Hand-over after the visit to a builder of pump skids for dairies and sauce kitchens.

They need a sanitary relief valve, DN 50, for the bypass of a positive displacement pump. If the line is blocked, it must open by itself and let the product back. Their control system must also be able to open it fully, so that cleaning liquid washes the seat with nobody at the skid. They take 1,000 a year.

- **Pipes:** product comes from below and returns at the side, at right angles. Both ends are welded to 53 x 1.5 mm tube (DIN 11850). The return's centre is 67 mm above the lower weld end, and its end 90 mm from the valve's axis. The return pipe can be freed at a union further on.
- **Pressure:** opening is set on site, anywhere from 1.5 to 5.5 bar. With the pump's whole 20 m³/h going through, pressure may rise 1.5 bar above that. It should shut again within 20% of the opening pressure.
- **Duty:** either side sees vacuum to 10 bar; 121 °C product, 140 °C steam for 30 minutes. Wetted faces Ra 0.8 µm or better.
- **Supply:** plant air in 6 mm tube, 8 bar at most and 4 bar at the far end.
- **Hygiene:** a leak along any moving part must show, and must not reach places that can't be washed.
- **Room:** 480 mm high at any setting, from the lower weld end. The pipes carry it, so 9 kg at most. People will hold on to it: 250 N sideways at the top.
- **Service:** wetted seals are changed on site with ordinary spanners, without cutting pipe.
- **Cost:** works cost below 700 euros.

We are a turning and milling shop for stainless fittings. We have no presses for forming sheet, and only one welder qualified for hygienic seams.

**Design reasoning**

**What the blocked line and the wash ask for**

The pump's 20 m³/h is 5.6 l/s. Through a 42 mm throat that is 4.0 m/s, so I can narrow the 50 mm pipe a little and keep the plug small. The seal then runs on a 48 mm circle, where each bar lifts with 181 N. Holding 5.5 bar takes about 1.0 kN.

Two other cases count. With 10 bar on the return side and the pump side empty, the plug is held down by 1.50 kN (48 mm circle less the 20 mm stem). And 250 N at the top, 425 mm up, puts 106 Nm into the lower weld end.

**A spring stiff enough to fit, soft enough to relieve**

A dead weight would keep the same force at any lift, but 1.0 kN is 100 kg and the limit is 9. So it is a coil spring, pressed down by a screw on top.

Its stiffness is caught between two targets. I estimate that the full flow needs up to 5.5 mm of lift at the lowest setting. At 24 N/mm that adds 0.7 bar; twice the stiffness would add nearly 1.5 and use up the allowance. Half the stiffness, with 16 coils of the same wire, makes the spring about 90 mm longer when backed off, and the valve passes 480 mm.

I choose 6.5 mm wire, 52 mm outside, 8 active coils and 136 mm free length. At the highest setting and full lift it is 72.5 mm long and carries 1.53 kN, still 7.5 mm clear of solid. The stress is about 780 MPa with the curvature factor, about half of this wire's tensile strength. The wire is patented and zinc coated, since the tube's open vent can let some washing water in.

The M18 x 2.5 screw changes the opening pressure by 0.33 bar a turn. Its head meets the tube at the highest setting, and the brass spring stop meets the tube's ceiling at the lowest. A locking strip holds it against the pump's vibration.

**Opening without anyone there**

A hand lever would need somebody at every wash, so plant air does it. An air cylinder above the spring would cover the setting screw. I put the piston below the spring instead: the spring presses it onto a collar of the shaft, and a circlip takes the shaft along when air lifts the piston.

The hardest start is 1.05 kN of spring plus the 1.50 kN from the return side; vacuum on the pump side and the seals' drag make it 2.8 kN. An 80 mm piston gives only 1.9 kN at 4 bar. The 103 mm one gives 3.2 kN (8,018 mm² x 0.4 MPa). After 20 mm its rim stops on the cylinder's ceiling.

**A leak that shows**

Bolting the actuator straight onto the housing would be shorter, but a worn stem seal would then leak into it unseen. An open lantern stands between them, with windows 64 mm wide and 66 mm high. A leak drips out there, and a scraper keeps it off the actuator's seals. The windows also let two 17 mm spanners reach the joint between plug and shaft.

On its way there a leak passes the pocket behind the stem seal's lip and the gap at the stem's bush. Without rinsing, these could be washed only when the seal is changed. So the cap has a port for a 4 mm rinsing tube, and a 1 mm jet below it feeds a channel round the seal. Four holes through the seal's side, above both lips, and six grooves along the bush lead the liquid up into the lantern. With 3 bar in the tube I estimate 0.9 l/min, or 15 ml/s. Pocket, gap and grooves hold only 0.8 ml, but most of the flow takes the grooves. The pocket's last 4 mm, below the holes, are a dead end that the inflow only stirs, and the 0.15 mm gap between the grooves changes far more slowly. So the control must lift and drop the plug several times in each wash, for the stem to drag fresh liquid into both. The liquid leaves the bush at about 0.8 m/s, which lifts it some 35 mm, so it should run down the cap and not spurt from the windows.

**A seat that seals softly and stops hard**

Metal on metal alone would need a lapped seat and would leak on the first seed. The plug carries an EPDM ring in a dovetail groove, with a narrow bead 0.5 mm proud. Once the bead is squeezed, a metal ring outside it takes the rest of the load, so the spring can't crush the rubber.

**A body without pressed halves**

Two pressed shells would need a press we lack and a long hygienic seam. The housing is turned from hollow bar as a ball, 98 mm outside with a 3 mm wall. A tube meets a ball in a flat circle, so the outlet is a square-ended stub with one plain weld. The register and sealing bore at each end are finished after that weld.

The lower port carries the seat and the cap carries the stem's bush and seal. Both are turned with a spigot. Their O-rings lie at the product edge, squeezed 20% (3 mm cord in a 2.4 mm gap), which leaves hardly any dead room in front of them.

Bolted flanges would mean several screws at each joint. Two hinged clamps need one 13 mm nut each. At 5 Nm the bolt pulls at least 2.6 kN, and the 15 degree flanks turn this into about 19 kN along the axis if it spreads evenly (π x 2.6 / tan 23.5°, friction 0.15). Ten bar on the return side and the spring part the joint with up to 4.8 kN, and the sideways pull adds the like of 4.2.

**Where the money goes**

Only the rinsing fitting and what the product touches are 316 stainless or EPDM; the dry metal is mostly 304. The lantern would turn nine tenths of a 108 mm bar into swarf, so it is investment cast, as are the cylinder and the clamp halves. Lantern and clamp halves are machined only where they fit something; the cylinder is turned all over. The clamp's groove stays as cast, and a 6 mm gap between the lugs takes up its scatter.

The spring tube is turned from bar and welded to the cylinder, the valve's second and last weld. Cover, shaft and aluminium piston are turned. The stem runs in a PTFE bush and the shaft in an acetal guide. Links are laser cut, swing bolts and clamp nuts turned, and the seat and stem seals compression moulded; the stem seal's side holes are punched afterwards. Screws, rivets, rings, O-rings, scraper and both fittings are bought to standard sizes.

**Order of assembly**

1. Weld stub and spring tube, finish the bores, polish and passivate.
2. Put the O-rings and the shaft in the piston and fit the circlip. Fit seals and guide to the cover.
3. Put stop, spring, piston and cover into the cylinder. A press pushes the cover 6 mm past its place for the snap ring, then it is drawn back onto the ring.
4. Fit air fitting and setting screw, then the lantern with its key in the cylinder's notch.
5. Set the cap with bush, seals and rinsing fitting in the lantern, pass the plug's stem through and screw it into the shaft.
6. Clamp the port to the housing, lower the actuator in with the plug lifted, and clamp it. Set the pressure against a gauge.

**Check against the brief**

The model that follows still lacks what I ask for below on shutting and on the clamps. Both hold up its release.

- **Weld ends and positions:** met; 53 x 1.5, 67 and 90 mm.
- **Setting 1.5 to 5.5 bar:** met by the sums at the lower end; the upper is to be checked. The model gives about 1 to 6.2 bar with an estimated 60 N of seal drag and the weight of the moving parts. Spring scatter may move either end by 0.35 bar, and the 27 N of drag asked for below lowers both by 0.2 (33 N / 181), so a weak spring may leave only about 5.65 at the top.
- **Rise of 1.5 bar at full flow:** estimated at 0.7; to be tested, since the flow changes the force on the plug.
- **Shutting within 20%:** missed at low settings. Drag both ways costs 0.66 bar (120 N / 181), so it holds only above about 3.3 bar. At 1.5 bar all the seals together may drag only 27 N each way (0.2 x 1.5 x 181 / 2), and the stem seal, which presses on the stem with 50 N, may take 15 of them (friction 0.3). So the spring must press on the shaft itself and leave the piston with its big O-ring at rest on the cover when the product opens the valve, and the shaft needs light lip seals in cover and piston and a lighter scraper. The drag has to be measured, with the stem seal's share in it.
- **10 bar and vacuum:** the ball sees 8 MPa away from the outlet hole; pressure test to follow. At the highest setting the plug is fully lifted by 8.8 bar. Vacuum loads the ball with only a tenth of the 10 bar; whether the stem seal's lip then keeps air out is to be tested.
- **Heat:** materials chosen for it; to be tested with steam.
- **Ra 0.8:** polished; to be measured.
- **Air from 4 to 8 bar:** at 4 bar met by the sum, 3.2 kN against 2.8. At 8 bar the snap ring and the air fitting, which has only 3 mm of thread in the cylinder's wall, are to be tested.
- **Leak along the stem:** it shows, as it drips into the open lantern. The pocket behind the lip and the gap at the bush, which it passes, are rinsed at every wash with 15 ml/s, but the pocket's end and the gap between the grooves only by stirring and by the stem's strokes. This costs the skid one more cleaning line, open only during the wash; hot liquid then runs down the outside of the housing, and the manual must say so. The last water stays in pocket and gap. How clean both get, and whether anything spurts from the windows, is to be tested.
- **Height:** met; 424.5 mm with the screw backed right off.
- **Mass:** met, 7.5 kg.
- **250 N at the top:** 35 MPa in the lower tube and about 40 in the lantern's uprights, where the steels yield at about 200 cold and 140 at 150 °C; met by the sums for these, but the cylinder's snap ring joint is to be tested.
- **Service:** met with 13 and 17 mm spanners only once the clamps bear the usual M8 torque, and the lower O-ring needs the return pipe freed and the housing lifted off.
- **Cost:** not costed; the works cost at 1,000 a year must be worked out against the 700 euros before release. The castings, the 304 dry side, the two welds and the standard parts serve it.

Two weak spots remain. Below about 3 bar the spring doesn't bring metal to metal, and the plug rests on the bead alone; tightness there needs a test. And the clamp halves work close to yield at 5 Nm, so the usual M8 torque would bend them. The manual must give the torque, but nobody feels 5 Nm on an ordinary spanner, and a bent clamp can let hot product out. So the whole clamp and the flanges it squeezes must be made to bear the usual M8 torque; their thicknesses have to be worked out, and may take some of the 1.5 kg left. A thicker hinge must also be turned away from the outlet tube, which its rivets now pass by 1.6 mm.

design.py (build123d, millimetres) builds the pieces and their assembly, and ends with product, the parts list, where each made piece names the folder of its shop programs. Its other words: bodies: what moves as one, the first standing still; joins: how the copies of a body hold; joints: a tree, each at 0 in the pose drawn; after: joints that move first; holds_by: the pair that keeps a setting, or hand, or load; flexible: thin and springy; stops: copies that meet at the end of a range; followers: pushed along until they touch; springs: their two ends; order: each copy with the way it comes from, and how far; show: about six seconds of the product at work; stands: false if it is held, hung or bolted down; mounted: what a wall, door or bench holds; comes_out: pulls right out; yearly: how many are made in a year; spec: the ratings, loads, sizes and flows of such a product. Part 1 of 2:

FILE: design.py
"""Sanitary relief valve DN 50: the line pressure opens it against a spring, and air lifts it for cleaning."""
from math import cos, radians, sqrt, tan

from build123d import *


FIT, PLAY, LOOSE = 0.1, 0.2, 0.3  # clearances: to centre, to stay clear, and where welding or heat moves a bore
LEAD_IN, ROD_LEAD_IN = (0.7, 2), (1, 2.5)  # radial and axial, for a seal: into a bore, and onto stem and shaft
SQUEEZE, SLIDING_SQUEEZE = 0.2, 0.1  # of an O-ring's cord: at rest, and on what slides
GROOVE_ROOM = 0.45  # beside an O-ring, on each side
DRILL_POINT = 0.3  # of a drill's diameter
CROWN = 0.48  # radius of a hexagon's end face, of its size across flats

# Weld ends and clamp joints
TUBE_R, TUBE_BORE_R = 53 / 2, 50 / 2  # DIN 11850 DN 50
FLANGE_R, FLANGE_T, FLANGE_TAPER = 47, 2, 15
NECK_R, BORE_R, REGISTER_R, REGISTER_H = 40, 36, 38, 3
SPIGOT_H, JOINT_CORD, JOINT_LIP = 12.5, 3, 0.3  # the port's shoulder lies above the outlet's floor and drains; a thin lip keeps the O-ring
JOINT_RING_R, JOINT_RING_AT = BORE_R - (0.5 - SQUEEZE) * JOINT_CORD, SPIGOT_H - JOINT_LIP - JOINT_CORD / 2  # centre of the ring's round bed
JOINT_ROOM = 0.3  # half of the room behind the ring, which fills 84% of its bed
JOINT_BED_AT, LEDGE_AT = JOINT_RING_AT - JOINT_CORD / 2 - 2 * JOINT_ROOM, 11.7  # the bed's back, and the end of the housing's bore, just past the ring's contact
CENTRING_R, SPIGOT_R = REGISTER_R - FIT / 2, BORE_R - PLAY  # of port and cap; the housing's registers and bores are finished after welding

# Housing and bottom port
HOUSING_H, BALL_R, BALL_WALL, LEDGE_H = 74, 49, 3, 3.5
STUB_SEAT, STUB_END = 40, 90
PORT_H, THROAT_R, SEAT_R, SEAT_H, THROAT_H = 30, 21, 28.5, 22, 4

# Cap, with the bush and seal of the stem
CAP_R, CAP_RIM, CAP_CROWN = 35.5, (32, 8.5), (15, 12)
BUSH_R, BUSH_COLLAR_R, BUSH_COLLAR_H = 12.5, 14, 3
STEM_SEAL_R, STEM_SEAL_FLANGE, STEM_SEAL_H, STEM_SEAL_TIGHT = 15, 4, 8.5, 0.5  # its outer lip is that tight in the cap
LIP_TIGHT, LIP_LAND, LIP_H, LIP_RELIEF, LIP_COVE = 0.3, 0.5, 2.5, 0.8, 1  # only its inner lip touches the stem, with 50 N all round

# Rinsing behind the stem seal: from a port in the cap through a jet, a channel round the seal, holes in its side and slots in the bush
RINSE_AT, RINSE_CHANNEL, RINSE_HOLE_D = STEM_SEAL_H - STEM_SEAL_FLANGE / 2, 2, 2  # height in the seal
RINSE_SLOT_W, RINSE_SLOT_DEPTH = 3, 1
RINSE_D, RINSE_PITCH, RINSE_TAPPED, RINSE_THREAD = 5, 0.8, 8, 4
RINSE_TILT, RINSE_FACE, RINSE_FACE_D, RINSE_JET_D = 20, 16.7, 10, 1  # leans toward a window, clear of the spanners; the jet throttles
RINSE_PORT = Pos(0, STEM_SEAL_R + RINSE_CHANNEL / 2, RINSE_AT - SPIGOT_H) * Rot(-RINSE_TILT, 0, 0) * Pos(0, 0, RINSE_FACE)  # the fitting's seat in the cap

# Plug and actuator shaft
STEM_R, STEM_L = 10, 73
DISC_R, DISC_RIM, DISC_HUB_R, DISC_H = 35, 2.5, 18, 11.5
SKIRT_R, SKIRT_H = 29.5, 2
SEAL_R, SEAL_MOUTH, SEAL_DEPTH, DOVETAIL = 24, 6.2, 4, 76
SEAL_BEAD_R, SEAL_PROUD, SEAL_FOOT_R = 1.5, 0.5, 2  # the seal fills 86% of its groove; 440 N squeeze it 11%, down to the metal
SEAL_TIGHT, SEAL_ROOM = 0.15, 1  # on each flank; the face inside the seal lies deeper, so that the rubber can bulge
FLATS, FLATS_L, FLATS_RAMP = 17, 7, 30  # the flats run out in a ramp, up which the seals slide
PILOT_R, PILOT_L, STUD_D, STUD_PITCH, STUD_L, STUD_RELIEF, STUD_UNDERCUT = 7.25, 10, 14, 2, 30, 4, 1.5
PILOT_BORE = (PILOT_R + 0.4, 0), (PILOT_R, 0.4), (PILOT_R, PILOT_L + 1)
SHAFT_L, COLLAR_R, COLLAR_H, PIN_R, PIN_L = 83, 15, 7, 8, 13
CIRCLIP_R, CIRCLIP_T, CIRCLIP_SLOT = 7.6, 1, 1.1  # DIN 471 for 16

# Lantern
LANTERN_H, LANTERN_FOOT, LANTERN_RING_T, UPRIGHT_W, WINDOW_W = 78, 6, 6, 38, 64
LANTERN_RING_R, LANTERN_EYE_R, FOOT_GAP = 54, 29, 0.05
KEY_W, NOTCH_W = 7.4, 8  # a key on the ring lies in a notch in the cylinder's mouth and takes the setting screw's torque
SCREW_CIRCLE_R, SCREW_D = 44, 8
SCREW_PITCH, SCREW_L, SCREW_HOLE = 1.25, 16, 9

# Cylinder, cover and piston
CYLINDER_R, CYLINDER_H = 56, 74
CYLINDER_BORE_R, CYLINDER_ROOF, SOCKET_R = 52.5, 8, 29
PISTON_BORE_R, PISTON_BORE_AT, PISTON_BORE_CONE = 51.5, 37.5, 3  # narrower, so the piston's O-ring passes ring groove and air port untouched
AIR_AT, AIR_D, AIR_PITCH, AIR_FACE, AIR_FACE_D, WASHER_T = 29, 9.73, 0.907, 55.5, 16, 1.5  # ISO 228 G 1/8
AIR_THREAD = 4.5  # with the washer it ends flush with the bore
COVER_H, COVER_RING_AT, COVER_CORD, COVER_TAPPED = 17.5, 10.5, 3, 12  # pressed in for the snap ring, its O-ring stays below the air port
SNAP_AT, SNAP_WIRE, SNAP_SEAT_R = 4.5, 3.2, 1.8  # DIN 7993 B for 105
SNAP_SLACK = SNAP_SEAT_R - SNAP_WIRE / 2
SNAP_RISE = SNAP_SLACK * cos(radians(30))  # the wire bears on both seats at 30 degrees to the axis
SNAP_GROOVE_AT = LANTERN_RING_T + SNAP_AT + SNAP_RISE
SNAP_RAMP = (CYLINDER_BORE_R + 1, SNAP_GROOVE_AT + 1), (CYLINDER_BORE_R, SNAP_GROOVE_AT + 4)  # the unloaded flank leads the cover's O-ring in
GUIDE_R, GUIDE_WALL, GUIDE_H, GUIDE_AT, GUIDE_SLIT = 11.6, 1.5, 8, 7.5, 2
ROD_RING_AT, ROD_CORD, SCRAPER_R, SCRAPER_H, SCRAPER_LIP = 3.5, 2.5, 14, 4, 1.5
PISTON_H, PISTON_WEB, PISTON_DISH, PISTON_DISH_R, PISTON_HUB, PISTON_CORD, HUB_CORD = 14, 11, 4, 41, 8.5, 3, 2
PISTON_RING_AT = (PISTON_DISH + PISTON_H) / 2

# Spring tube and setting
SPRING_TUBE_R, SPRING_TUBE_H, TUBE_FOOT, TUBE_EDGE, VENT_AT, VENT_D = 29, 124, (31, 4.5), 2, 44, 4
SPRING_BORE_R, TUBE_ROOF, STOP_T, STOP_SPIGOT_H = 27, 21, 5, 4
SET_D, SET_FLATS, SET_HEAD, SET_GAP = 18, 27, 11.5, 7.5
SET_PITCH, SET_L, SET_RUNOUT_D, SET_RUNOUT_H = 2.5, 60, 19, 7.5  # a counterbore takes the screw's thread run-out
SPRING_R, SPRING_WIRE, SPRING_COILS, SPRING_FREE = 26, 6.5, 8, 136  # wire EN 10270-1 DH
# The spring has 24 N/mm, and the greased seals drag about 60 N each way. The screw sets the opening pressure from 1 to 6.2 bar.
# As set, the valve opens at 5.2 bar and shuts again at 4.5; at the highest setting 8.8 bar lift it fully.

# Clamps
CLAMP_R, CLAMP_BORE_R, CLAMP_GROOVE_R, CLAMP_H, CLAMP_EDGE = 52, 41.5, 48.1, 13, 2  # floor and lips stay clear of rim and neck over the whole take-up
HINGE_GAP, LUG_GAP = 2, 6  # between the halves; tightened, the lugs stay apart even if the groove is cast 0.25 too wide
# The nut is tightened to 5 Nm, which the halves bear as the flanges back them; the links bear 9.
HINGE_X, HINGE_Y, KNUCKLE_R, LINK_T, RIVET_D = 55.5, 6.5, 5.5, 2.5, 5
RIVET_HOLE, PIVOT_HOLE = 5.2, 5.4  # what turns on a rivet stays free when the shank swells
BOLT_X, BOLT_Y, LUG_X, LUG_Y, LUG_H, SLOT_W = -58, 8, -66, 13.5, 17, 8.4
BOLT_D, BOLT_PITCH, BOLT_L, BOLT_THREAD, EYE_R = 8, 1.25, 35, 22, 6.5
FORK_X = BOLT_X + EYE_R + 0.5
NUT_FLATS, NUT_L, NUT_COLLAR, NUT_NOSE, NUT_SEAT_R = 13, 18, 2, 1.2, 5.8

# Heights in the product, with the valve shut
OUTLET_Z = PORT_H + HOUSING_H / 2
JOINT_Z = PORT_H + HOUSING_H
SEAT_Z = PORT_H + SEAT_H
SHAFT_Z = SEAT_Z + STEM_L
PISTON_Z = SHAFT_Z + SHAFT_L
SPRING_Z = PISTON_Z + PISTON_HUB
COVER_Z = JOINT_Z + LANTERN_H
CYLINDER_Z = COVER_Z - LANTERN_RING_T
TUBE_Z = CYLINDER_Z + CYLINDER_H
TOP_Z = TUBE_Z + SPRING_TUBE_H
STOP_Z = TOP_Z + SET_GAP - SET_L - STOP_T
SPRING_FITTED = STOP_Z - SPRING_Z
STROKE = TUBE_Z - CYLINDER_ROOF - PISTON_Z - PISTON_H  # 20
BACK_OFF = TOP_Z - TUBE_ROOF - STOP_Z - STOP_T

UP = (Align.CENTER, Align.CENTER, Align.MIN)
SCREW_PLACES = PolarLocations(SCREW_CIRCLE_R, 4, start_angle=45).local_locations


def outline(*corners):
    """A half section to revolve about Z, through corners (r, z) or (r, z, fillet radius)."""
    with BuildSketch(Plane.XZ) as section:
        with BuildLine():
            Polyline(*[corner[:2] for corner in corners], close=True)
        make_face()
        for r, z, *radius in corners:
            if radius:
                fillet(section.vertices().sort_by_distance((r, z))[0], radius[0])
    return section.sketch


def band(r0, r1, z0, z1):
    return outline((r0, z0), (r1, z0), (r1, z1), (r0, z1))


def round_section(r, z, radius):
    with BuildSketch(Plane.XZ) as section:
        with Locations((r, z)):
            Circle(radius)
    return section.sketch


def joint_groove(face, way):
    """The bed of a housing O-ring, at the end of a spigot that points that way from the joint's face.
    It is round toward the product, where the ring bulges out flush and leaves no dead room; the square corners behind it take up swelling."""
    back, at, end = (face + way * z for z in (JOINT_BED_AT, JOINT_RING_AT, SPIGOT_H))
    cord = JOINT_CORD / 2
    return round_section(JOINT_RING_R, at, cord) + band(JOINT_RING_R - cord, BORE_R, back, at) + band(JOINT_RING_R, BORE_R, at, end)


def ring_groove(sealed_r, z, cord, inward=True, squeeze=SQUEEZE):
    """The section of the groove for an O-ring that seals on sealed_r."""
    root = sealed_r + (1 - squeeze) * cord * (-1 if inward else 1)
    return band(sealed_r, root, z - cord / 2 - GROOVE_ROOM, z + cord / 2 + GROOVE_ROOM)


# Sections of the turned grooves
COVER_GROOVE = ring_groove(CYLINDER_BORE_R, COVER_RING_AT, COVER_CORD)
ROD_GROOVE = ring_groove(STEM_R, ROD_RING_AT, ROD_CORD, inward=False, squeeze=SLIDING_SQUEEZE)
PISTON_GROOVE = ring_groove(PISTON_BORE_R, PISTON_RING_AT, PISTON_CORD, squeeze=SLIDING_SQUEEZE)
HUB_GROOVE = ring_groove(PIN_R, PISTON_HUB / 2, HUB_CORD, inward=False)
STEM_SEAL_GROOVE = band(BUSH_COLLAR_R, STEM_SEAL_R, STEM_SEAL_H - SPIGOT_H - STEM_SEAL_FLANGE, STEM_SEAL_H - SPIGOT_H)
RINSE_GROOVE = band(BUSH_COLLAR_R, STEM_SEAL_R + RINSE_CHANNEL, RINSE_AT - SPIGOT_H - RINSE_CHANNEL / 2, RINSE_AT - SPIGOT_H + RINSE_CHANNEL / 2)
SCRAPER_GROOVE = band(STEM_R, SCRAPER_R, SCRAPER_LIP - LANTERN_RING_T, SCRAPER_LIP - LANTERN_RING_T + SCRAPER_H)
CIRCLIP_GROOVE = band(CIRCLIP_R, PIN_R, SHAFT_L + PISTON_HUB + FIT, SHAFT_L + PISTON_HUB + FIT + CIRCLIP_SLOT)
GUIDE_GROOVE = band(STEM_R, GUIDE_R, GUIDE_AT, GUIDE_AT + GUIDE_H + LOOSE)
THREAD_RELIEF = band(STUD_D / 2 - STUD_UNDERCUT, PILOT_R, STEM_L + PILOT_L, STEM_L + PILOT_L + STUD_RELIEF)


def tapped_hole(d, pitch, depth):
    """The section of a blind tapped hole that rises from z = 0."""
    core, drilled = d - pitch, depth + 1.6 * pitch
    return outline((0, 0), (d / 2, 0), (d / 2, depth), (core / 2, depth), (core / 2, drilled), (0, drilled + DRILL_POINT * core))


def flank(r):
    """A clamp flange's thickness at radius r."""
    return FLANGE_T + (FLANGE_R - r) * tan(radians(FLANGE_TAPER))


def hexagon(flats, z0, z1, both_ends=True):
    """A hexagon, chamfered at 30 degrees on top or on both ends."""
    crown, corner = CROWN * flats, 0.6 * flats
    drop = (corner - crown) * tan(radians(30))
    with BuildPart() as head:
        with BuildSketch(Plane.XY.offset(z0)):
            RegularPolygon(flats / 2, 6, major_radius=False)
        extrude(amount=z1 - z0)
        revolve(outline((crown, z1), (corner, z1), (corner, z1 - drop)), mode=Mode.SUBTRACT)
        if both_ends:
            revolve(outline((crown, z0), (corner, z0 + drop), (corner, z0)), mode=Mode.SUBTRACT)
    return head.part


def spanner_flats(z):
    """What is milled off the rod on both sides of the joint, at z, between plug and shaft."""
    flat, end = FLATS / 2, FLATS_L + FLATS / 2 / tan(radians(FLATS_RAMP))
    with BuildPart() as cuts:
        with BuildSketch(Plane.YZ):
            Polygon((flat, z + FLATS_L), (flat, z - FLATS_L), (FLATS, z - end), (FLATS, z + end), align=None)
            mirror(about=Plane.YZ)
        extrude(amount=STEM_R, both=True)
    return cuts.part


def make_housing():
    face, inner = HOUSING_H / 2, BALL_R - BALL_WALL
    ledge = face - LEDGE_AT
    neck_start = (NECK_R, sqrt(BALL_R**2 - NECK_R**2))
    ledge_end = (sqrt(inner**2 - (ledge - LEDGE_H) ** 2), ledge - LEDGE_H)
    with BuildPart() as housing:
        with BuildSketch(Plane.XZ) as section:
            with BuildLine():
                RadiusArc((BALL_R, 0), neck_start, -BALL_R)
                Polyline(neck_start, (NECK_R, face - flank(NECK_R)), (FLANGE_R, face - FLANGE_T), (FLANGE_R, face), (REGISTER_R, face),
                         (REGISTER_R, face - REGISTER_H), (BORE_R + LEAD_IN[0], face - REGISTER_H), (BORE_R, face - REGISTER_H - LEAD_IN[1]),
                         (BORE_R, ledge), ledge_end)
                RadiusArc(ledge_end, (inner, 0), inner)
                mirror(about=Plane.XZ)
            make_face()
            fillet(section.vertices().filter_by(lambda v: abs(v.X - NECK_R) < 0.01), 1)
            fillet([section.vertices().sort_by_distance((r, side * z))[0] for r, z in ((FLANGE_R, face - FLANGE_T), (REGISTER_R, face)) for side in (1, -1)], 0.5)
        revolve()
        with BuildSketch(Plane.YZ):
            Circle(TUBE_BORE_R)
        extrude(amount=BALL_R, mode=Mode.SUBTRACT)
        with BuildSketch(Plane.YZ.offset(STUB_SEAT)):  # seat of the stub
            Circle(TUBE_R + FIT / 2)
        extrude(amount=BALL_R, mode=Mode.SUBTRACT)
    return housing.part


def make_outlet_stub():
    with BuildPart() as stub:
        revolve(band(TUBE_BORE_R, TUBE_R, 0, STUB_END - STUB_SEAT))
    return stub.part


def make_bottom_port():
    step = PORT_H + REGISTER_H - PLAY
    with BuildPart() as port:
        revolve(outline((TUBE_BORE_R, 0), (TUBE_R, 0), (TUBE_R, PORT_H - flank(TUBE_R), 3), (FLANGE_R, PORT_H - FLANGE_T, 0.5), (FLANGE_R, PORT_H),
                        (CENTRING_R, PORT_H), (CENTRING_R, step, 0.5), (SPIGOT_R, step), (SPIGOT_R, PORT_H + SPIGOT_H), (SEAT_R, PORT_H + SPIGOT_H, 5),
                        (SEAT_R, SEAT_Z, 0.5), (THROAT_R, SEAT_Z, 0.5), (THROAT_R, SEAT_Z - THROAT_H), (TUBE_BORE_R, PORT_H + REGISTER_H)))
        revolve(joint_groove(PORT_H, 1), mode=Mode.SUBTRACT)
    return port.part


def make_cap():
    shoulder = STEM_SEAL_H - SPIGOT_H + BUSH_COLLAR_H
    with BuildPart() as cap:
        revolve(outline((BUSH_COLLAR_R, -SPIGOT_H, 0.5), (SPIGOT_R, -SPIGOT_H), (SPIGOT_R, -REGISTER_H), (CENTRING_R, -REGISTER_H, 0.2),
                        (CENTRING_R, REGISTER_H, 0.5), (CAP_R, REGISTER_H), (CAP_R, LANTERN_FOOT), CAP_RIM, CAP_CROWN, (BUSH_R, CAP_CROWN[1]),
                        (BUSH_R, shoulder, 0.5), (BUSH_COLLAR_R, shoulder)))
        revolve(joint_groove(0, -1), mode=Mode.SUBTRACT)
        revolve(STEM_SEAL_GROOVE, mode=Mode.SUBTRACT)
        revolve(RINSE_GROOVE, mode=Mode.SUBTRACT)
        core, jet, drilled = (RINSE_D - RINSE_PITCH) / 2, RINSE_JET_D / 2, RINSE_TAPPED + 1.6 * RINSE_PITCH
        port = revolve(outline((0, -RINSE_FACE), (jet, -RINSE_FACE), (jet, -drilled - 2 * DRILL_POINT * (core - jet)), (core, -drilled), (core, -RINSE_TAPPED),
                               (RINSE_D / 2, -RINSE_TAPPED), (RINSE_D / 2, 0), (RINSE_FACE_D / 2, 0), (RINSE_FACE_D / 2, RINSE_D), (0, RINSE_D)), mode=Mode.PRIVATE)
        with Locations(RINSE_PORT):
            add(port, mode=Mode.SUBTRACT)
    return cap.part


def make_stem_bush():
    bore, sleeve, collar = STEM_R + LOOSE / 2, BUSH_R - FIT / 2, BUSH_COLLAR_R - FIT
    top = CAP_CROWN[1] + SPIGOT_H - STEM_SEAL_H
    with BuildPart() as bush:
        revolve(outline((bore, 0), (collar, 0), (collar, BUSH_COLLAR_H, 0.5), (sleeve, BUSH_COLLAR_H), (sleeve, top, 0.5), (bore, top)))
        for turn in (0, 60, 120):  # each cuts two of the six rinsing slots
            Box(2 * (bore + RINSE_SLOT_DEPTH), RINSE_SLOT_W, top, rotation=(0, 0, turn), align=UP, mode=Mode.SUBTRACT)
    return bush.part


def make_stem_seal():
    """A shallow cove in its face lets both lips flex and the product press them on; the stem keeps the flange in its groove."""
    neck, lip, bore, rim = STEM_SEAL_H - STEM_SEAL_FLANGE, STEM_R - LIP_TIGHT, STEM_R + LIP_RELIEF, BUSH_COLLAR_R + STEM_SEAL_TIGHT
    with BuildPart() as seal:
        revolve(outline((lip, 0), (rim, 0), (rim, 2 * LIP_LAND), (BUSH_COLLAR_R, LIP_H), (BUSH_COLLAR_R, neck), (STEM_SEAL_R, neck),
                        (STEM_SEAL_R, STEM_SEAL_H, 0.8), (bore, STEM_SEAL_H), (bore, LIP_H), (lip, LIP_LAND)))
        revolve(round_section((lip + rim) / 2, -PLAY, LIP_COVE), mode=Mode.SUBTRACT)
        with Locations((0, 0, RINSE_AT)):
            for across in ((90, 0, 0), (0, 90, 0)):  # each drills two of the four rinsing holes
                Cylinder(RINSE_HOLE_D / 2, 4 * STEM_SEAL_R, rotation=across, mode=Mode.SUBTRACT)
    return seal.part

def dovetail(z, over=0):
    """The inner and the outer flank of the seat seal's groove at height z."""
    half = SEAL_MOUTH / 2 + over + z / tan(radians(DOVETAIL))
    return (SEAL_R - half, z), (SEAL_R + half, z)


def make_plug():
    pilot, end = PILOT_R - FIT / 4, STEM_L + STUD_L
    with BuildPart() as plug:
        revolve(outline((0, SEAL_ROOM), (SEAL_R, SEAL_ROOM), (SEAL_R, 0), (SKIRT_R, 0), (SKIRT_R + SKIRT_H, -SKIRT_H),
                        (DISC_R, -SKIRT_H, 0.5), (DISC_R, DISC_RIM, 2), (DISC_HUB_R, DISC_H, 6),
                        (STEM_R, DISC_H, 4.5), (STEM_R, STEM_L - ROD_LEAD_IN[1]), (STEM_R - ROD_LEAD_IN[0], STEM_L),
                        (pilot, STEM_L), (pilot, STEM_L + PILOT_L), (STUD_D / 2, STEM_L + PILOT_L),
                        (STUD_D / 2, end - STUD_UNDERCUT), (STUD_D / 2 - STUD_UNDERCUT, end), (0, end)))
        revolve(THREAD_RELIEF, mode=Mode.SUBTRACT)
        revolve(outline(*dovetail(0), *dovetail(SEAL_DEPTH)[::-1]), mode=Mode.SUBTRACT)
        add(spanner_flats(STEM_L), mode=Mode.SUBTRACT)
    return plug.part


def make_seat_seal():
    """A narrow bead on a foot. The foot is tight in the dovetail's mouth, so that no product gets behind it; its round corners leave room to swell."""
    foot = [(*corner, SEAL_FOOT_R) for corner in dovetail(SEAL_DEPTH, SEAL_TIGHT)]
    with BuildPart() as seal:
        revolve(outline(*foot, dovetail(SEAL_ROOM / 2, SEAL_TIGHT)[1], dovetail(SEAL_ROOM, SEAL_TIGHT)[0]))
        revolve(round_section(SEAL_R, SEAL_BEAD_R - SEAL_PROUD, SEAL_BEAD_R))
        fillet(seal.edges().filter_by(GeomType.CIRCLE).filter_by_position(Axis.Z, SEAL_ROOM / 2 + 0.01, SEAL_ROOM - 0.01), 0.5)
    return seal.part


def make_lantern(stock=0):
    """Its foot clamps the cap's collar before it meets the housing. stock: what the casting has over the machined faces; the flank has half of it."""
    foot, under, top, eye = FOOT_GAP - stock, LANTERN_H - LANTERN_RING_T, LANTERN_H + stock, LANTERN_EYE_R - stock
    bore = [(BORE_R, foot)] if stock else [(BORE_R, REGISTER_H), (CENTRING_R + FIT / 2, REGISTER_H), (CENTRING_R + FIT / 2, foot)]
    with BuildPart() as lantern:
        revolve(outline(*bore, (FLANGE_R, foot), (FLANGE_R, FLANGE_T + stock / 2, 0.5), (NECK_R, flank(NECK_R) + stock / 2, 1),
                        (NECK_R, LANTERN_FOOT), (BORE_R, LANTERN_FOOT)))
        with BuildSketch(Plane.XY.offset(LANTERN_FOOT)) as uprights:
            Circle(NECK_R)
            Circle(BORE_R, mode=Mode.SUBTRACT)
            Rectangle(4 * NECK_R, UPRIGHT_W, mode=Mode.INTERSECT)
            Rectangle(WINDOW_W, 4 * NECK_R, mode=Mode.SUBTRACT)
            fillet(uprights.vertices().filter_by(lambda v: abs(v.Y) > 1), 1.5)
        extrude(amount=under - LANTERN_FOOT)
        revolve(outline((eye, under), (LANTERN_RING_R, under), (LANTERN_RING_R, top), (eye, top, 0.5)))
        with BuildSketch(Plane.XY.offset(under)):
            with Locations((LOOSE - CYLINDER_R, 0)):
                RectangleRounded(KEY_W, KEY_W, 0.3, align=(Align.MIN, Align.CENTER))
        extrude(amount=top - under)
        fillet(lantern.edges().filter_by_position(Axis.Z, under - 0.01, under + 0.01).filter_by(lambda e: BORE_R - 1 < (e @ 0.5 - (0, 0, under)).length < NECK_R + 1), 0.6)
        if not stock:
            with Locations(Pos(0, 0, LANTERN_H)), Locations(*SCREW_PLACES):
                Hole(SCREW_HOLE / 2, LANTERN_RING_T)
    return lantern.part

def make_cylinder():
    step, ceiling = LANTERN_RING_T + PLAY, CYLINDER_H - CYLINDER_ROOF  # the lantern bears on the cover, not on this step
    mouth = LANTERN_RING_R + 2 * PLAY
    with BuildPart() as cylinder:
        revolve(outline((mouth, 0), (CYLINDER_R, 0, 0.5), (CYLINDER_R, CYLINDER_H, 1.2), (SOCKET_R, CYLINDER_H, 0.5), (SOCKET_R, ceiling),
                        (PISTON_BORE_R, ceiling), (PISTON_BORE_R, PISTON_BORE_AT), (CYLINDER_BORE_R, PISTON_BORE_AT - PISTON_BORE_CONE),
                        (CYLINDER_BORE_R, step + LEAD_IN[1]), (CYLINDER_BORE_R + LEAD_IN[0], step), (mouth, step)))
        revolve(round_section(CYLINDER_BORE_R - SNAP_SLACK, SNAP_GROOVE_AT, SNAP_SEAT_R), mode=Mode.SUBTRACT)
        revolve(outline((CYLINDER_BORE_R, SNAP_GROOVE_AT), *SNAP_RAMP), mode=Mode.SUBTRACT)
        Box(CYLINDER_R + 1, NOTCH_W, step, align=(Align.MAX, Align.CENTER, Align.MIN), mode=Mode.SUBTRACT)
        with Locations(Plane.YZ.offset(CYLINDER_R) * Pos(0, AIR_AT)):
            CounterBoreHole(AIR_D / 2, AIR_FACE_D / 2, CYLINDER_R - AIR_FACE, depth=AIR_D)
    return cylinder.part


def make_spring_tube():
    ceiling, spigot = SPRING_TUBE_H - TUBE_ROOF, SOCKET_R - FIT / 2
    with BuildPart() as tube:
        revolve(outline((SPRING_BORE_R, -CYLINDER_ROOF, 0.5), (spigot, -CYLINDER_ROOF, 0.5), (spigot, 0), (TUBE_FOOT[0], 0), (TUBE_FOOT[0], 0.5),
                        (SPRING_TUBE_R, TUBE_FOOT[1]), (SPRING_TUBE_R, SPRING_TUBE_H - TUBE_EDGE, 3), (SPRING_TUBE_R - TUBE_EDGE, SPRING_TUBE_H),
                        (0, SPRING_TUBE_H), (0, ceiling), (SPRING_BORE_R, ceiling)))
        with Locations((0, 0, SPRING_TUBE_H)):
            CounterBoreHole(SET_D / 2, SET_RUNOUT_D / 2, SET_RUNOUT_H)
        with Locations(Plane.YZ.offset(SPRING_TUBE_R) * Pos(0, VENT_AT)):
            Hole(VENT_D / 2, 2 * VENT_D)
    return tube.part


def make_cover():
    rim, rebate, spigot = CYLINDER_BORE_R - PLAY / 2, CYLINDER_BORE_R - SNAP_SEAT_R, LANTERN_EYE_R - FIT / 2
    low, bore, scraper, seat = -LANTERN_RING_T, STEM_R + LOOSE, SCRAPER_LIP - LANTERN_RING_T, SNAP_AT - SNAP_RISE
    with BuildPart() as cover:
        revolve(outline((SCRAPER_R - 1, low), (spigot, low, 0.8), (spigot, 0), (rebate, 0, 0.5), (rebate, seat), (rim, seat), (rim, COVER_H, 0.8),
                        (bore, COVER_H, 0.5), (bore, scraper + SCRAPER_H), (SCRAPER_R - 1, scraper + SCRAPER_H)))
        revolve(round_section(CYLINDER_BORE_R, seat, SNAP_SEAT_R), mode=Mode.SUBTRACT)
        revolve(GUIDE_GROOVE, mode=Mode.SUBTRACT)
        revolve(COVER_GROOVE, mode=Mode.SUBTRACT)
        revolve(ROD_GROOVE, mode=Mode.SUBTRACT)
        revolve(SCRAPER_GROOVE, mode=Mode.SUBTRACT)
        hole = revolve(tapped_hole(SCREW_D, SCREW_PITCH, COVER_TAPPED), mode=Mode.PRIVATE)
        with Locations(*SCREW_PLACES):
            add(hole, mode=Mode.SUBTRACT)
    return cover.part


def make_shaft_guide():
    """A slit ring that springs into its groove and can grow with heat."""
    with BuildPart() as guide:
        revolve(band(GUIDE_R - GUIDE_WALL, GUIDE_R, 0, GUIDE_H))
        Box(2 * GUIDE_R, GUIDE_SLIT, GUIDE_H, align=(Align.MIN, Align.CENTER, Align.MIN), mode=Mode.SUBTRACT)
    return guide.part


def make_shaft():
    pin, end = PIN_R - FIT / 4, SHAFT_L + PIN_L
    with BuildPart() as shaft:
        revolve(outline((0, 0), (STEM_R - ROD_LEAD_IN[0], 0), (STEM_R, ROD_LEAD_IN[1]), (STEM_R, SHAFT_L - COLLAR_H, 0.8),
                        (COLLAR_R, SHAFT_L - COLLAR_H, 0.5), (COLLAR_R, SHAFT_L, 0.5), (pin, SHAFT_L), (pin, end - LEAD_IN[1]), (pin - LEAD_IN[0], end), (0, end)))
        revolve(CIRCLIP_GROOVE, mode=Mode.SUBTRACT)
        revolve(tapped_hole(STUD_D, STUD_PITCH, STUD_L + 2 * STUD_PITCH), mode=Mode.SUBTRACT)
        revolve(outline((0, 0), *PILOT_BORE, (0, PILOT_BORE[-1][1])), mode=Mode.SUBTRACT)
        add(spanner_flats(0), mode=Mode.SUBTRACT)
    return shaft.part


def make_piston():
    rim, dish, pocket = PISTON_BORE_R - LOOSE, PISTON_DISH_R + PISTON_DISH, SPRING_R + 0.5
    with BuildPart() as piston:
        revolve(outline((PIN_R, 0, 0.6), (PISTON_DISH_R, 0), (dish, PISTON_DISH), (rim, PISTON_DISH, 0.5), (rim, PISTON_H, 0.5), (dish, PISTON_H),
                        (PISTON_DISH_R, PISTON_WEB), (pocket, PISTON_WEB), (pocket, PISTON_HUB), (PIN_R, PISTON_HUB)))
        revolve(PISTON_GROOVE, mode=Mode.SUBTRACT)
        revolve(HUB_GROOVE, mode=Mode.SUBTRACT)
    return piston.part


def make_spring():
    with BuildPart() as spring:
        revolve(band(SPRING_R - SPRING_WIRE, SPRING_R, 0, SPRING_FITTED))
    return spring.part


def make_spring_stop():
    rim, spigot = SPRING_BORE_R - PLAY, SPRING_R - SPRING_WIRE - 0.5
    with BuildPart() as stop:
        revolve(outline((0, -STOP_SPIGOT_H), (spigot, -STOP_SPIGOT_H, 1), (spigot, 0), (rim, 0, 1), (rim, STOP_T, 1), (0, STOP_T)))
    return stop.part


def clamp_groove():
    """The section of the room inside a clamp: its flanks lie on both flanges."""
    bore, floor, h = CLAMP_BORE_R, CLAMP_GROOVE_R, LUG_H
    return outline((0, -h), (bore, -h), (bore, -flank(bore), 0.5), (floor, -flank(floor), 0.5), (floor, flank(floor), 0.5), (bore, flank(bore), 0.5), (bore, h), (0, h))


def clamp_half():
    """What both halves share, on the +y side: the grooved ring, the hinge knuckle and the lug."""
    h, crease = CLAMP_H / 2, CLAMP_R - CLAMP_EDGE
    knuckle_h = h - LINK_T - LOOSE / 2
    with BuildPart() as half:
        revolve(outline((CLAMP_BORE_R, -h), (crease, -h), (CLAMP_R, CLAMP_EDGE - h, 1.5), (CLAMP_R, h - CLAMP_EDGE, 1.5), (crease, h), (CLAMP_BORE_R, h)))
        with BuildSketch() as knuckle:
            Circle(CLAMP_R - 0.3)
            SlotCenterPoint((CLAMP_BORE_R, HINGE_Y), (HINGE_X, HINGE_Y), 2 * KNUCKLE_R)
            fillet(knuckle.vertices().sort_by_distance((CLAMP_R, HINGE_Y + KNUCKLE_R))[0], 5)
        extrude(amount=knuckle_h, both=True)
        with BuildSketch(Plane.XY.offset(knuckle_h), Plane.XY.offset(-knuckle_h - CLAMP_H)):  # room for the links
            with Locations((HINGE_X, 0)):
                SlotCenterToCenter(2 * HINGE_Y, 2 * (KNUCKLE_R + LOOSE), rotation=90)
        extrude(amount=CLAMP_H, mode=Mode.SUBTRACT)
        split(bisect_by=Plane.ZX.offset(HINGE_GAP / 2))
        Box(CLAMP_R, LUG_GAP, CLAMP_H, align=(Align.MAX, Align.CENTER, Align.CENTER), mode=Mode.SUBTRACT)
        with BuildSketch(Plane.XZ.offset(-LUG_Y)):
            with Locations((LUG_X, 0)):
                RectangleRounded(-LUG_X - BORE_R, LUG_H, 2.5, align=(Align.MIN, Align.CENTER))
        extrude(amount=LUG_Y - LUG_GAP / 2)
        revolve(clamp_groove(), mode=Mode.SUBTRACT)
    return half.part


def make_fork_half(drilled=True):
    with BuildPart() as half:
        add(clamp_half())
        with Locations((FORK_X, 0, 0)):
            Box(LUG_H + 1, 4 * LUG_Y, SLOT_W, align=(Align.MAX, Align.CENTER, Align.CENTER), mode=Mode.SUBTRACT)
        if drilled:
            with Locations((HINGE_X, HINGE_Y, LUG_H)):
                Hole(PIVOT_HOLE / 2)
            with Locations((BOLT_X, BOLT_Y, LUG_H)):
                Hole(RIVET_HOLE / 2)
    return half.part


def make_slot_half(drilled=True):
    with BuildPart() as half:
        add(clamp_half(), rotation=(180, 0, 0))
        with BuildSketch(Plane.XZ):
            SlotCenterPoint((LUG_X, 0), (BOLT_X, 0), SLOT_W)
        extrude(amount=LUG_Y, mode=Mode.SUBTRACT)
        if drilled:
            with Locations(Plane.XZ.offset(LUG_Y) * Pos(BOLT_X, 0)):  # the nut's nose sits in it, so the bolt can't swing out
                CounterSinkHole(BOLT_D / 2, NUT_SEAT_R, LUG_Y, counter_sink_angle=90)
            with Locations((HINGE_X, -HINGE_Y, LUG_H)):
                Hole(PIVOT_HOLE / 2)
    return half.part


def make_link():
    with BuildPart() as link:
        with BuildSketch():
            SlotCenterToCenter(2 * HINGE_Y, 2 * KNUCKLE_R, rotation=90)
            with Locations((0, HINGE_Y), (0, -HINGE_Y)):
                Circle(RIVET_HOLE / 2, mode=Mode.SUBTRACT)
        extrude(amount=LINK_T)
    return link.part


def make_swing_bolt():
    with BuildPart() as bolt:
        revolve(outline((0, 0), (BOLT_D / 2, 0), (BOLT_D / 2, BOLT_L - 1), (BOLT_D / 2 - 1, BOLT_L), (0, BOLT_L)))
        Sphere(EYE_R)
        with Locations((0, BOLT_D, 0), (0, -BOLT_D, 0)):
            Box(2 * EYE_R, BOLT_D, 2 * EYE_R, mode=Mode.SUBTRACT)
        with Locations(Plane.XZ.offset(EYE_R)):
            Hole(PIVOT_HOLE / 2)
    return bolt.part


def make_clamp_nut():
    collar = CROWN * NUT_FLATS
    with BuildPart() as nut:
        add(hexagon(NUT_FLATS, NUT_COLLAR, NUT_L), rotation=(0, 0, 30))
        revolve(outline((0, -NUT_NOSE), (NUT_SEAT_R - NUT_NOSE, -NUT_NOSE), (collar, collar - NUT_SEAT_R), (collar, NUT_COLLAR), (0, NUT_COLLAR)))
        with Locations((0, 0, NUT_L)):
            Hole(BOLT_D / 2)
    return nut.part


# Bought parts

def make_setting_screw():
    with BuildPart() as screw:
        add(hexagon(SET_FLATS, 0, SET_HEAD, both_ends=False))
        revolve(outline((0, -SET_L), (SET_D / 2 - 1.5, -SET_L), (SET_D / 2, 1.5 - SET_L), (SET_D / 2, 0), (0, 0)))
    return screw.part


def make_socket_screw():
    with BuildPart() as screw:
        revolve(outline((0, -SCREW_L), (SCREW_D / 2, -SCREW_L), (SCREW_D / 2, 0), (6.5, 0), (6.5, SCREW_D, 0.8), (0, SCREW_D)))
        with BuildSketch(Plane.XY.offset(SCREW_D)):
            RegularPolygon(3, 6, major_radius=False)
        extrude(amount=-4.4, mode=Mode.SUBTRACT)
    return screw.part


def make_rivet(grip):
    with BuildPart() as rivet:
        with BuildSketch(Plane.XZ):
            with BuildLine():
                RadiusArc((0, 3), (4.4, 0), 4.73)
                Polyline((4.4, 0), (RIVET_D / 2, 0), (RIVET_D / 2, -grip), (4.4, -grip))
                RadiusArc((4.4, -grip), (0, -grip - 3), 4.73)
                Line((0, -grip - 3), (0, 3))
            make_face()
        revolve()
    return rivet.part


def make_o_ring(bore, cord):
    with BuildPart() as ring:
        Torus((bore + cord) / 2, cord / 2)
    return ring.part


def make_snap_ring():
    with BuildPart() as ring:
        revolve(round_section(CYLINDER_BORE_R - SNAP_SLACK / 2, 0, SNAP_WIRE / 2), revolution_arc=325)
    return ring.part


def make_circlip():
    with BuildPart() as clip:
        with BuildSketch():
            with Locations((-0.4, 0)):
                Circle(CIRCLIP_R + 1.8)
            with PolarLocations(CIRCLIP_R + 1.9, 2, start_angle=-17, angular_range=68):
                Circle(1.8)
                Circle(0.85, mode=Mode.SUBTRACT)
            Circle(CIRCLIP_R, mode=Mode.SUBTRACT)
            Rectangle(2 * CIRCLIP_R, 2, align=(Align.MIN, Align.CENTER), mode=Mode.SUBTRACT)
        extrude(amount=CIRCLIP_T)
    return clip.part


def make_scraper():
    with BuildPart() as scraper:
        revolve(outline((STEM_R - 0.3, -3), (STEM_R + 0.5, -3), (SCRAPER_R - 1.5, 0), (SCRAPER_R, 0), (SCRAPER_R, SCRAPER_H), (STEM_R + 0.5, SCRAPER_H), (STEM_R + 0.5, 0)))
    return scraper.part


def make_air_fitting():
    with BuildPart() as fitting:
        revolve(outline((0, -AIR_THREAD), (AIR_D / 2, -AIR_THREAD), (AIR_D / 2, 0), (5.8, 0), (5.8, 9, 0.8), (4.5, 9), (4.5, 11.5), (5.6, 11.5),
                        (5.6, 13.5, 0.6), (0, 13.5)))
        add(hexagon(13, 0, 5.5))
        with Locations((0, 0, 13.5)):
            CounterBoreHole(2, 3.1, 14)
    return fitting.part


def make_rinse_fitting():
    with BuildPart() as fitting:
        revolve(outline((0, -RINSE_THREAD), (RINSE_D / 2, -RINSE_THREAD), (RINSE_D / 2, 0), (3.5, 0), (3.5, 14, 0.5), (0, 14)))
        add(hexagon(8, 0, 4))
        with Locations((0, 0, 14)):
            CounterBoreHole(1, 2.1, 12)
    return fitting.part


def make_sealing_washer():
    with BuildPart() as washer:
        revolve(band(5, 7, 0, WASHER_T))
    return washer.part


def thread(male, d, pitch, start, end):
    return {"male": male, "d": d, "pitch": pitch, "from": start, "to": end}


if __name__ == "__main__":
    clamps, air_port = [Pos(0, 0, PORT_H), Pos(0, 0, JOINT_Z)], Pos(AIR_FACE, 0, CYLINDER_Z + AIR_AT) * Rot(0, 90, 0)
    fork_half, slot_half, link, bolt, nut = make_fork_half(), make_slot_half(), make_link(), make_swing_bolt(), make_clamp_nut()
    hinge_rivet, bolt_rivet, screw, joint_ring = make_rivet(CLAMP_H), make_rivet(LUG_H), make_socket_screw(), make_o_ring(66.5, JOINT_CORD)

    assembly = Compound(children=[
        make_bottom_port(),  # Bottom port-1
        Pos(0, 0, OUTLET_Z) * make_housing(),  # Housing-1
        Pos(STUB_SEAT, 0, OUTLET_Z) * Rot(0, 90, 0) * make_outlet_stub(),  # Outlet stub-1
        *[Pos(0, 0, z) * joint_ring for z in (PORT_H + JOINT_RING_AT - JOINT_ROOM, JOINT_Z - JOINT_RING_AT + JOINT_ROOM)],  # Housing O-ring
        Pos(0, 0, JOINT_Z) * make_cap(),  # Housing cap-1
        Pos(0, 0, JOINT_Z) * RINSE_PORT * make_rinse_fitting(),  # Rinse fitting-1
        Pos(0, 0, JOINT_Z - SPIGOT_H) * make_stem_seal(),  # Stem seal-1
        Pos(0, 0, JOINT_Z - SPIGOT_H + STEM_SEAL_H) * make_stem_bush(),  # Stem bush-1
        Pos(0, 0, SEAT_Z) * make_plug(),  # Plug-1
        Pos(0, 0, SEAT_Z) * make_seat_seal(),  # Seat seal-1
        Pos(0, 0, JOINT_Z) * make_lantern(),  # Lantern-1
        *[Pos(0, 0, CYLINDER_Z) * place * Rot(180, 0, 0) * screw for place in SCREW_PLACES],  # Lantern screw
        Pos(0, 0, CYLINDER_Z) * make_cylinder(),  # Cylinder-1
        Pos(0, 0, TUBE_Z) * make_spring_tube(),  # Spring tube-1
        air_port * make_sealing_washer(),  # Sealing washer-1
        air_port * Pos(0, 0, WASHER_T) * Rot(0, 0, 30) * make_air_fitting(),  # Air fitting-1
        Pos(0, 0, COVER_Z) * make_cover(),  # Base cover-1
        Pos(0, 0, COVER_Z + SNAP_AT) * make_snap_ring(),  # Snap ring-1
        Pos(0, 0, COVER_Z + COVER_RING_AT) * make_o_ring(100, COVER_CORD),  # Cover O-ring-1
        Pos(0, 0, COVER_Z + ROD_RING_AT) * make_o_ring(19.5, ROD_CORD),  # Rod O-ring-1
        Pos(0, 0, COVER_Z + GUIDE_AT) * make_shaft_guide(),  # Shaft guide-1
        Pos(0, 0, CYLINDER_Z + SCRAPER_LIP) * make_scraper(),  # Scraper-1
        Pos(0, 0, SHAFT_Z) * make_shaft(),  # Actuator shaft-1
        Pos(0, 0, PISTON_Z) * make_piston(),  # Piston-1
        Pos(0, 0, PISTON_Z + PISTON_RING_AT) * make_o_ring(97, PISTON_CORD),  # Piston O-ring-1
        Pos(0, 0, PISTON_Z + PISTON_HUB / 2) * make_o_ring(15.5, HUB_CORD),  # Hub O-ring-1
        Pos(0, 0, SPRING_Z + FIT) * make_circlip(),  # Circlip-1
        Pos(0, 0, SPRING_Z) * make_spring(),  # Spring-1
        Pos(0, 0, STOP_Z) * make_spring_stop(),  # Spring stop-1
        Pos(0, 0, TOP_Z + SET_GAP) * make_setting_screw(),  # Setting screw-1
        *[clamp * fork_half for clamp in clamps],  # Fork half
        *[clamp * slot_half for clamp in clamps],  # Slot half
        *[clamp * Pos(HINGE_X, 0, z) * link for clamp in clamps for z in (-CLAMP_H / 2, CLAMP_H / 2 - LINK_T)],  # Link
        *[clamp * Pos(HINGE_X, y, CLAMP_H / 2) * hinge_rivet for clamp in clamps for y in (HINGE_Y, -HINGE_Y)],  # Hinge rivet
        *[clamp * Pos(BOLT_X, BOLT_Y, LUG_H / 2) * bolt_rivet for clamp in clamps],  # Bolt rivet
        *[clamp * Pos(BOLT_X, BOLT_Y, 0) * Rot(90, 0, 0) * bolt for clamp in clamps],  # Swing bolt
        *[clamp * Pos(BOLT_X, -LUG_Y, 0) * Rot(90, 0, 0) * nut for clamp in clamps],  # Clamp nut
    ])


def made(folder, material, finish, **more):
    return {"folder": folder, "material": material, "finish": finish, **more}


def o_ring(size, compound):
    return {"bought": f"ORING {size}", "material": f"rubber {compound}", "finish": "black rubber"}


def put(copies, way, travel):
    return {"put": copies if isinstance(copies, list) else [copies], "from": way, "travel": travel}


def close_clamp(n):
    return [{"group": f"clamp {n}", "steps": [{"put": [f"Fork half-{n}"]}, put(f"Swing bolt-{n}", LEFT, 20), put(f"Bolt rivet-{n}", ABOVE, 25),
                                              put(f"Link-{2 * n - 1}", BELOW, 10), put(f"Link-{2 * n}", ABOVE, 10), put(f"Hinge rivet-{2 * n - 1}", ABOVE, 25)]},
            put(f"@clamp {n}", BACK, 100), put(f"Slot half-{n}", FRONT, 70), put(f"Hinge rivet-{2 * n}", BELOW if n == 1 else ABOVE, 20), put(f"Clamp nut-{n}", FRONT, 30)]


def clamp_bodies(n):
    return {f"bolt {n}": [f"Swing bolt-{n}"], f"nut {n}": [f"Clamp nut-{n}"], f"half {n}": [f"Slot half-{n}"],
            f"links {n}": [f"{piece}-{k}" for piece in ("Link", "Hinge rivet") for k in (2 * n - 1, 2 * n)]}

def clamp_joints(n, z):
    """For service the nut is slackened, the bolt swung out of its slot, and the slotted half opened on its links."""
    def hinge(body, on, x, y, axis, end, after):
        return {"name": f"{body} {n}", "type": "hinge", "on": on, "moves": f"{body} {n}", "at": [x, y, z], "axis": axis, "range": [0, end], "after": after}

    engaged, slack = BOLT_L - BOLT_Y - LUG_Y + NUT_NOSE, {f"nut {n}": 1440}
    return [hinge("bolt", "frame", BOLT_X, BOLT_Y, BELOW, 202, slack),
            {"name": f"nut {n}", "type": "screw", "on": f"bolt {n}", "moves": f"nut {n}", "at": [BOLT_X, -LUG_Y, z], "axis": FRONT, "pitch": BOLT_PITCH,
             "range": [0, 360 * engaged / BOLT_PITCH], "comes_out": True, "holds_by": [f"Clamp nut-{n}", f"Slot half-{n}"]},
            hinge("links", "frame", HINGE_X, HINGE_Y, ABOVE, 165, {**slack, f"bolt {n}": 90}),
            hinge("half", f"links {n}", HINGE_X, -HINGE_Y, ABOVE, 165, {**slack, f"bolt {n}": 90, f"links {n}": 30})]


ABOVE, BELOW, LEFT, RIGHT, FRONT, BACK = [0, 0, 1], [0, 0, -1], [-1, 0, 0], [1, 0, 0], [0, -1, 0], [0, 1, 0]
PORT_WAY = [0, cos(radians(90 - RINSE_TILT)), cos(radians(RINSE_TILT))]  # out of the cap's rinsing port
WETTED, DRY, STEEL = "stainless steel 316", "stainless steel 304", "stainless steel"
TURNS_IN, TURNS_OUT = -360 * SET_GAP / SET_PITCH, 360 * (SET_L - SET_GAP) / SET_PITCH

product = {
    "name": "Sanitary relief valve DN 50 with air lift",
    "yearly": 1000,
    "pieces": {
        "Bottom port": made("bottom_port", WETTED, STEEL),
        "Housing": made("housing", WETTED, STEEL),
        "Outlet stub": made("outlet_stub", WETTED, STEEL),
        "Housing cap": made("housing_cap", WETTED, STEEL),
        "Plug": made("plug", WETTED, STEEL, threads=[thread(True, STUD_D, STUD_PITCH, [0, 0, STEM_L + PILOT_L + STUD_RELIEF], [0, 0, STEM_L + STUD_L])]),
        "Seat seal": made("seat_seal", "rubber EPDM", "black rubber"),
        "Stem seal": made("stem_seal", "rubber EPDM", "black rubber"),
        "Stem bush": made("stem_bush", "PTFE", "white plastic"),
        "Lantern": made("lantern", DRY, STEEL),
        "Cylinder": made("cylinder", DRY, STEEL),
        "Spring tube": made("spring_tube", DRY, STEEL),
        "Base cover": made("base_cover", DRY, STEEL),
        "Shaft guide": made("shaft_guide", "acetal (POM)", "white plastic", flexible=True),
        "Actuator shaft": made("actuator_shaft", DRY, STEEL, threads=[thread(False, STUD_D, STUD_PITCH, [0, 0, PILOT_L + 1], [0, 0, STUD_L + 2 * STUD_PITCH])]),
        "Piston": made("piston", "aluminium 6061-T6", "aluminium"),
        "Spring": made("spring", "spring steel", "zinc steel"),
        "Spring stop": made("spring_stop", "brass C360", "brass"),
        "Fork half": made("fork_half", DRY, STEEL),
        "Slot half": made("slot_half", DRY, STEEL),
        "Link": made("link", DRY, STEEL),
        "Swing bolt": made("swing_bolt", DRY, STEEL, threads=[thread(True, BOLT_D, BOLT_PITCH, [0, 0, BOLT_L - BOLT_THREAD], [0, 0, BOLT_L])]),
        "Clamp nut": made("clamp_nut", DRY, STEEL, threads=[thread(False, BOLT_D, BOLT_PITCH, [0, 0, -NUT_NOSE], [0, 0, NUT_L])]),
        "Setting screw": {"bought": "hexagon screw ISO 4017 M18 x 60, A2, with polyamide locking strip DIN 267-28 all along", "material": DRY, "finish": STEEL, "grams": 160,
                          "threads": [thread(True, SET_D, SET_PITCH, [0, 0, 0], [0, 0, -SET_L])]},
        "Lantern screw": {"bought": "ISO4762 M8x16", "material": DRY, "finish": STEEL},
        "Hinge rivet": {"bought": "RIVET 5x13", "material": DRY, "finish": STEEL},
        "Bolt rivet": {"bought": "RIVET 5x17", "material": DRY, "finish": STEEL},
        "Air fitting": {"bought": "push-in fitting G1/8 for 6 mm tube, 16 bar", "material": "brass CW617N", "finish": "nickel", "grams": 10,
                        "threads": [thread(True, AIR_D, AIR_PITCH, [0, 0, 0], [0, 0, -AIR_THREAD])]},
        "Rinse fitting": {"bought": "push-in fitting M5 for 4 mm tube, stainless steel 316, with seal ring, 150 °C", "material": WETTED, "finish": STEEL, "grams": 5,
                          "threads": [thread(True, RINSE_D, RINSE_PITCH, [0, 0, 0], [0, 0, -RINSE_THREAD])]},
        "Sealing washer": {"bought": "sealing washer for G1/8, 10 x 14 x 1.5", "material": "PA6", "finish": "grey plastic", "grams": 0.1},
        "Snap ring": {"bought": "round wire snap ring DIN 7993 B 105", "material": "stainless spring steel 301", "finish": STEEL, "grams": 20, "flexible": True},
        "Circlip": {"bought": "circlip DIN 471 16 x 1", "material": "stainless spring steel 301", "finish": STEEL, "grams": 1, "flexible": True},
        "Scraper": {"bought": "rod wiper 20 x 28 x 4/7, polyurethane", "material": "TPU", "finish": "black rubber", "grams": 2},
        "Housing O-ring": o_ring("66.5x3", "EPDM"),
        "Cover O-ring": o_ring("100x3", "NBR"),
        "Rod O-ring": o_ring("19.5x2.5", "NBR"),
        "Piston O-ring": o_ring("97x3", "NBR"),
        "Hub O-ring": o_ring("15.5x2", "NBR"),
    },
    "bodies": {
        "frame": ["Housing-1"],
        "actuator": ["Lantern-1", *[f"Lantern screw-{n}" for n in (1, 2, 3, 4)], "Cylinder-1", "Spring tube-1", "Sealing washer-1", "Air fitting-1", "Base cover-1",
                     "Snap ring-1", "Cover O-ring-1", "Rod O-ring-1", "Shaft guide-1", "Scraper-1", "Spring-1"],
        "stem": ["Plug-1", "Seat seal-1", "Actuator shaft-1", "Piston-1", "Piston O-ring-1", "Hub O-ring-1", "Circlip-1"],
        "screw": ["Setting screw-1"],
        "stop": ["Spring stop-1"],
        **clamp_bodies(1),
        **clamp_bodies(2),
    },
    "joins": [
        ["Outlet stub-1", "Housing-1", "weld"],  # TIG under purge, fused through from inside, ground and polished
        ["Spring tube-1", "Cylinder-1", "weld"],  # TIG
        ["Shaft guide-1", "Base cover-1", "snap"],
        ["Snap ring-1", "Cylinder-1", "snap"],
        ["Circlip-1", "Actuator shaft-1", "snap"],
        *[[f"Hinge rivet-{rivet}", f"Link-{link}", "stake"] for pair in ((1, 2), (3, 4)) for rivet in pair for link in pair],
    ],
    "joints": [
        # With the plug lifted by air and the upper clamp slack, the actuator turns its air port to any side.
        {"name": "swivel", "type": "hinge", "on": "frame", "moves": "actuator", "at": [0, 0, JOINT_Z], "axis": ABOVE, "after": {"nut 2": 360},
         "holds_by": ["Slot half-2", "Lantern-1"]},
        # The stem can also turn in its guides, which does no work
        {"name": "lift", "type": "slide", "on": "actuator", "moves": "stem", "at": [0, 0, SHAFT_Z], "axis": ABOVE, "range": [0, STROKE]},
        # The screw's locking strip keeps the setting, with the spring's load on a thread whose lead angle is under 3 degrees.
        {"name": "setting", "type": "screw", "on": "actuator", "moves": "screw", "at": [0, 0, TOP_Z], "axis": ABOVE, "pitch": SET_PITCH,
         "range": [TURNS_IN, TURNS_OUT], "comes_out": True, "holds_by": ["Setting screw-1", "Spring stop-1"]},
        {"name": "preload", "type": "slide", "on": "actuator", "moves": "stop", "at": [0, 0, STOP_Z], "axis": ABOVE, "range": [-SET_GAP, BACK_OFF]},
        *clamp_joints(1, PORT_H),
        *clamp_joints(2, JOINT_Z),
    ],
    "followers": [{"joint": "preload", "between": ["Spring stop-1", "Setting screw-1"], "toward": 1}],
    "stops": [
        {"joint": "lift", "at": 0, "between": ["Plug-1", "Bottom port-1"]},
        {"joint": "lift", "at": STROKE, "between": ["Piston-1", "Cylinder-1"]},
        {"joint": "setting", "at": TURNS_IN, "between": ["Setting screw-1", "Spring tube-1"]},
        {"joint": "preload", "at": BACK_OFF, "between": ["Spring stop-1", "Spring tube-1"]},
    ],
    "springs": [{"copy": "Spring-1", "from": ["stem", [0, 0, SPRING_Z]], "to": ["stop", [0, 0, STOP_Z]]}],
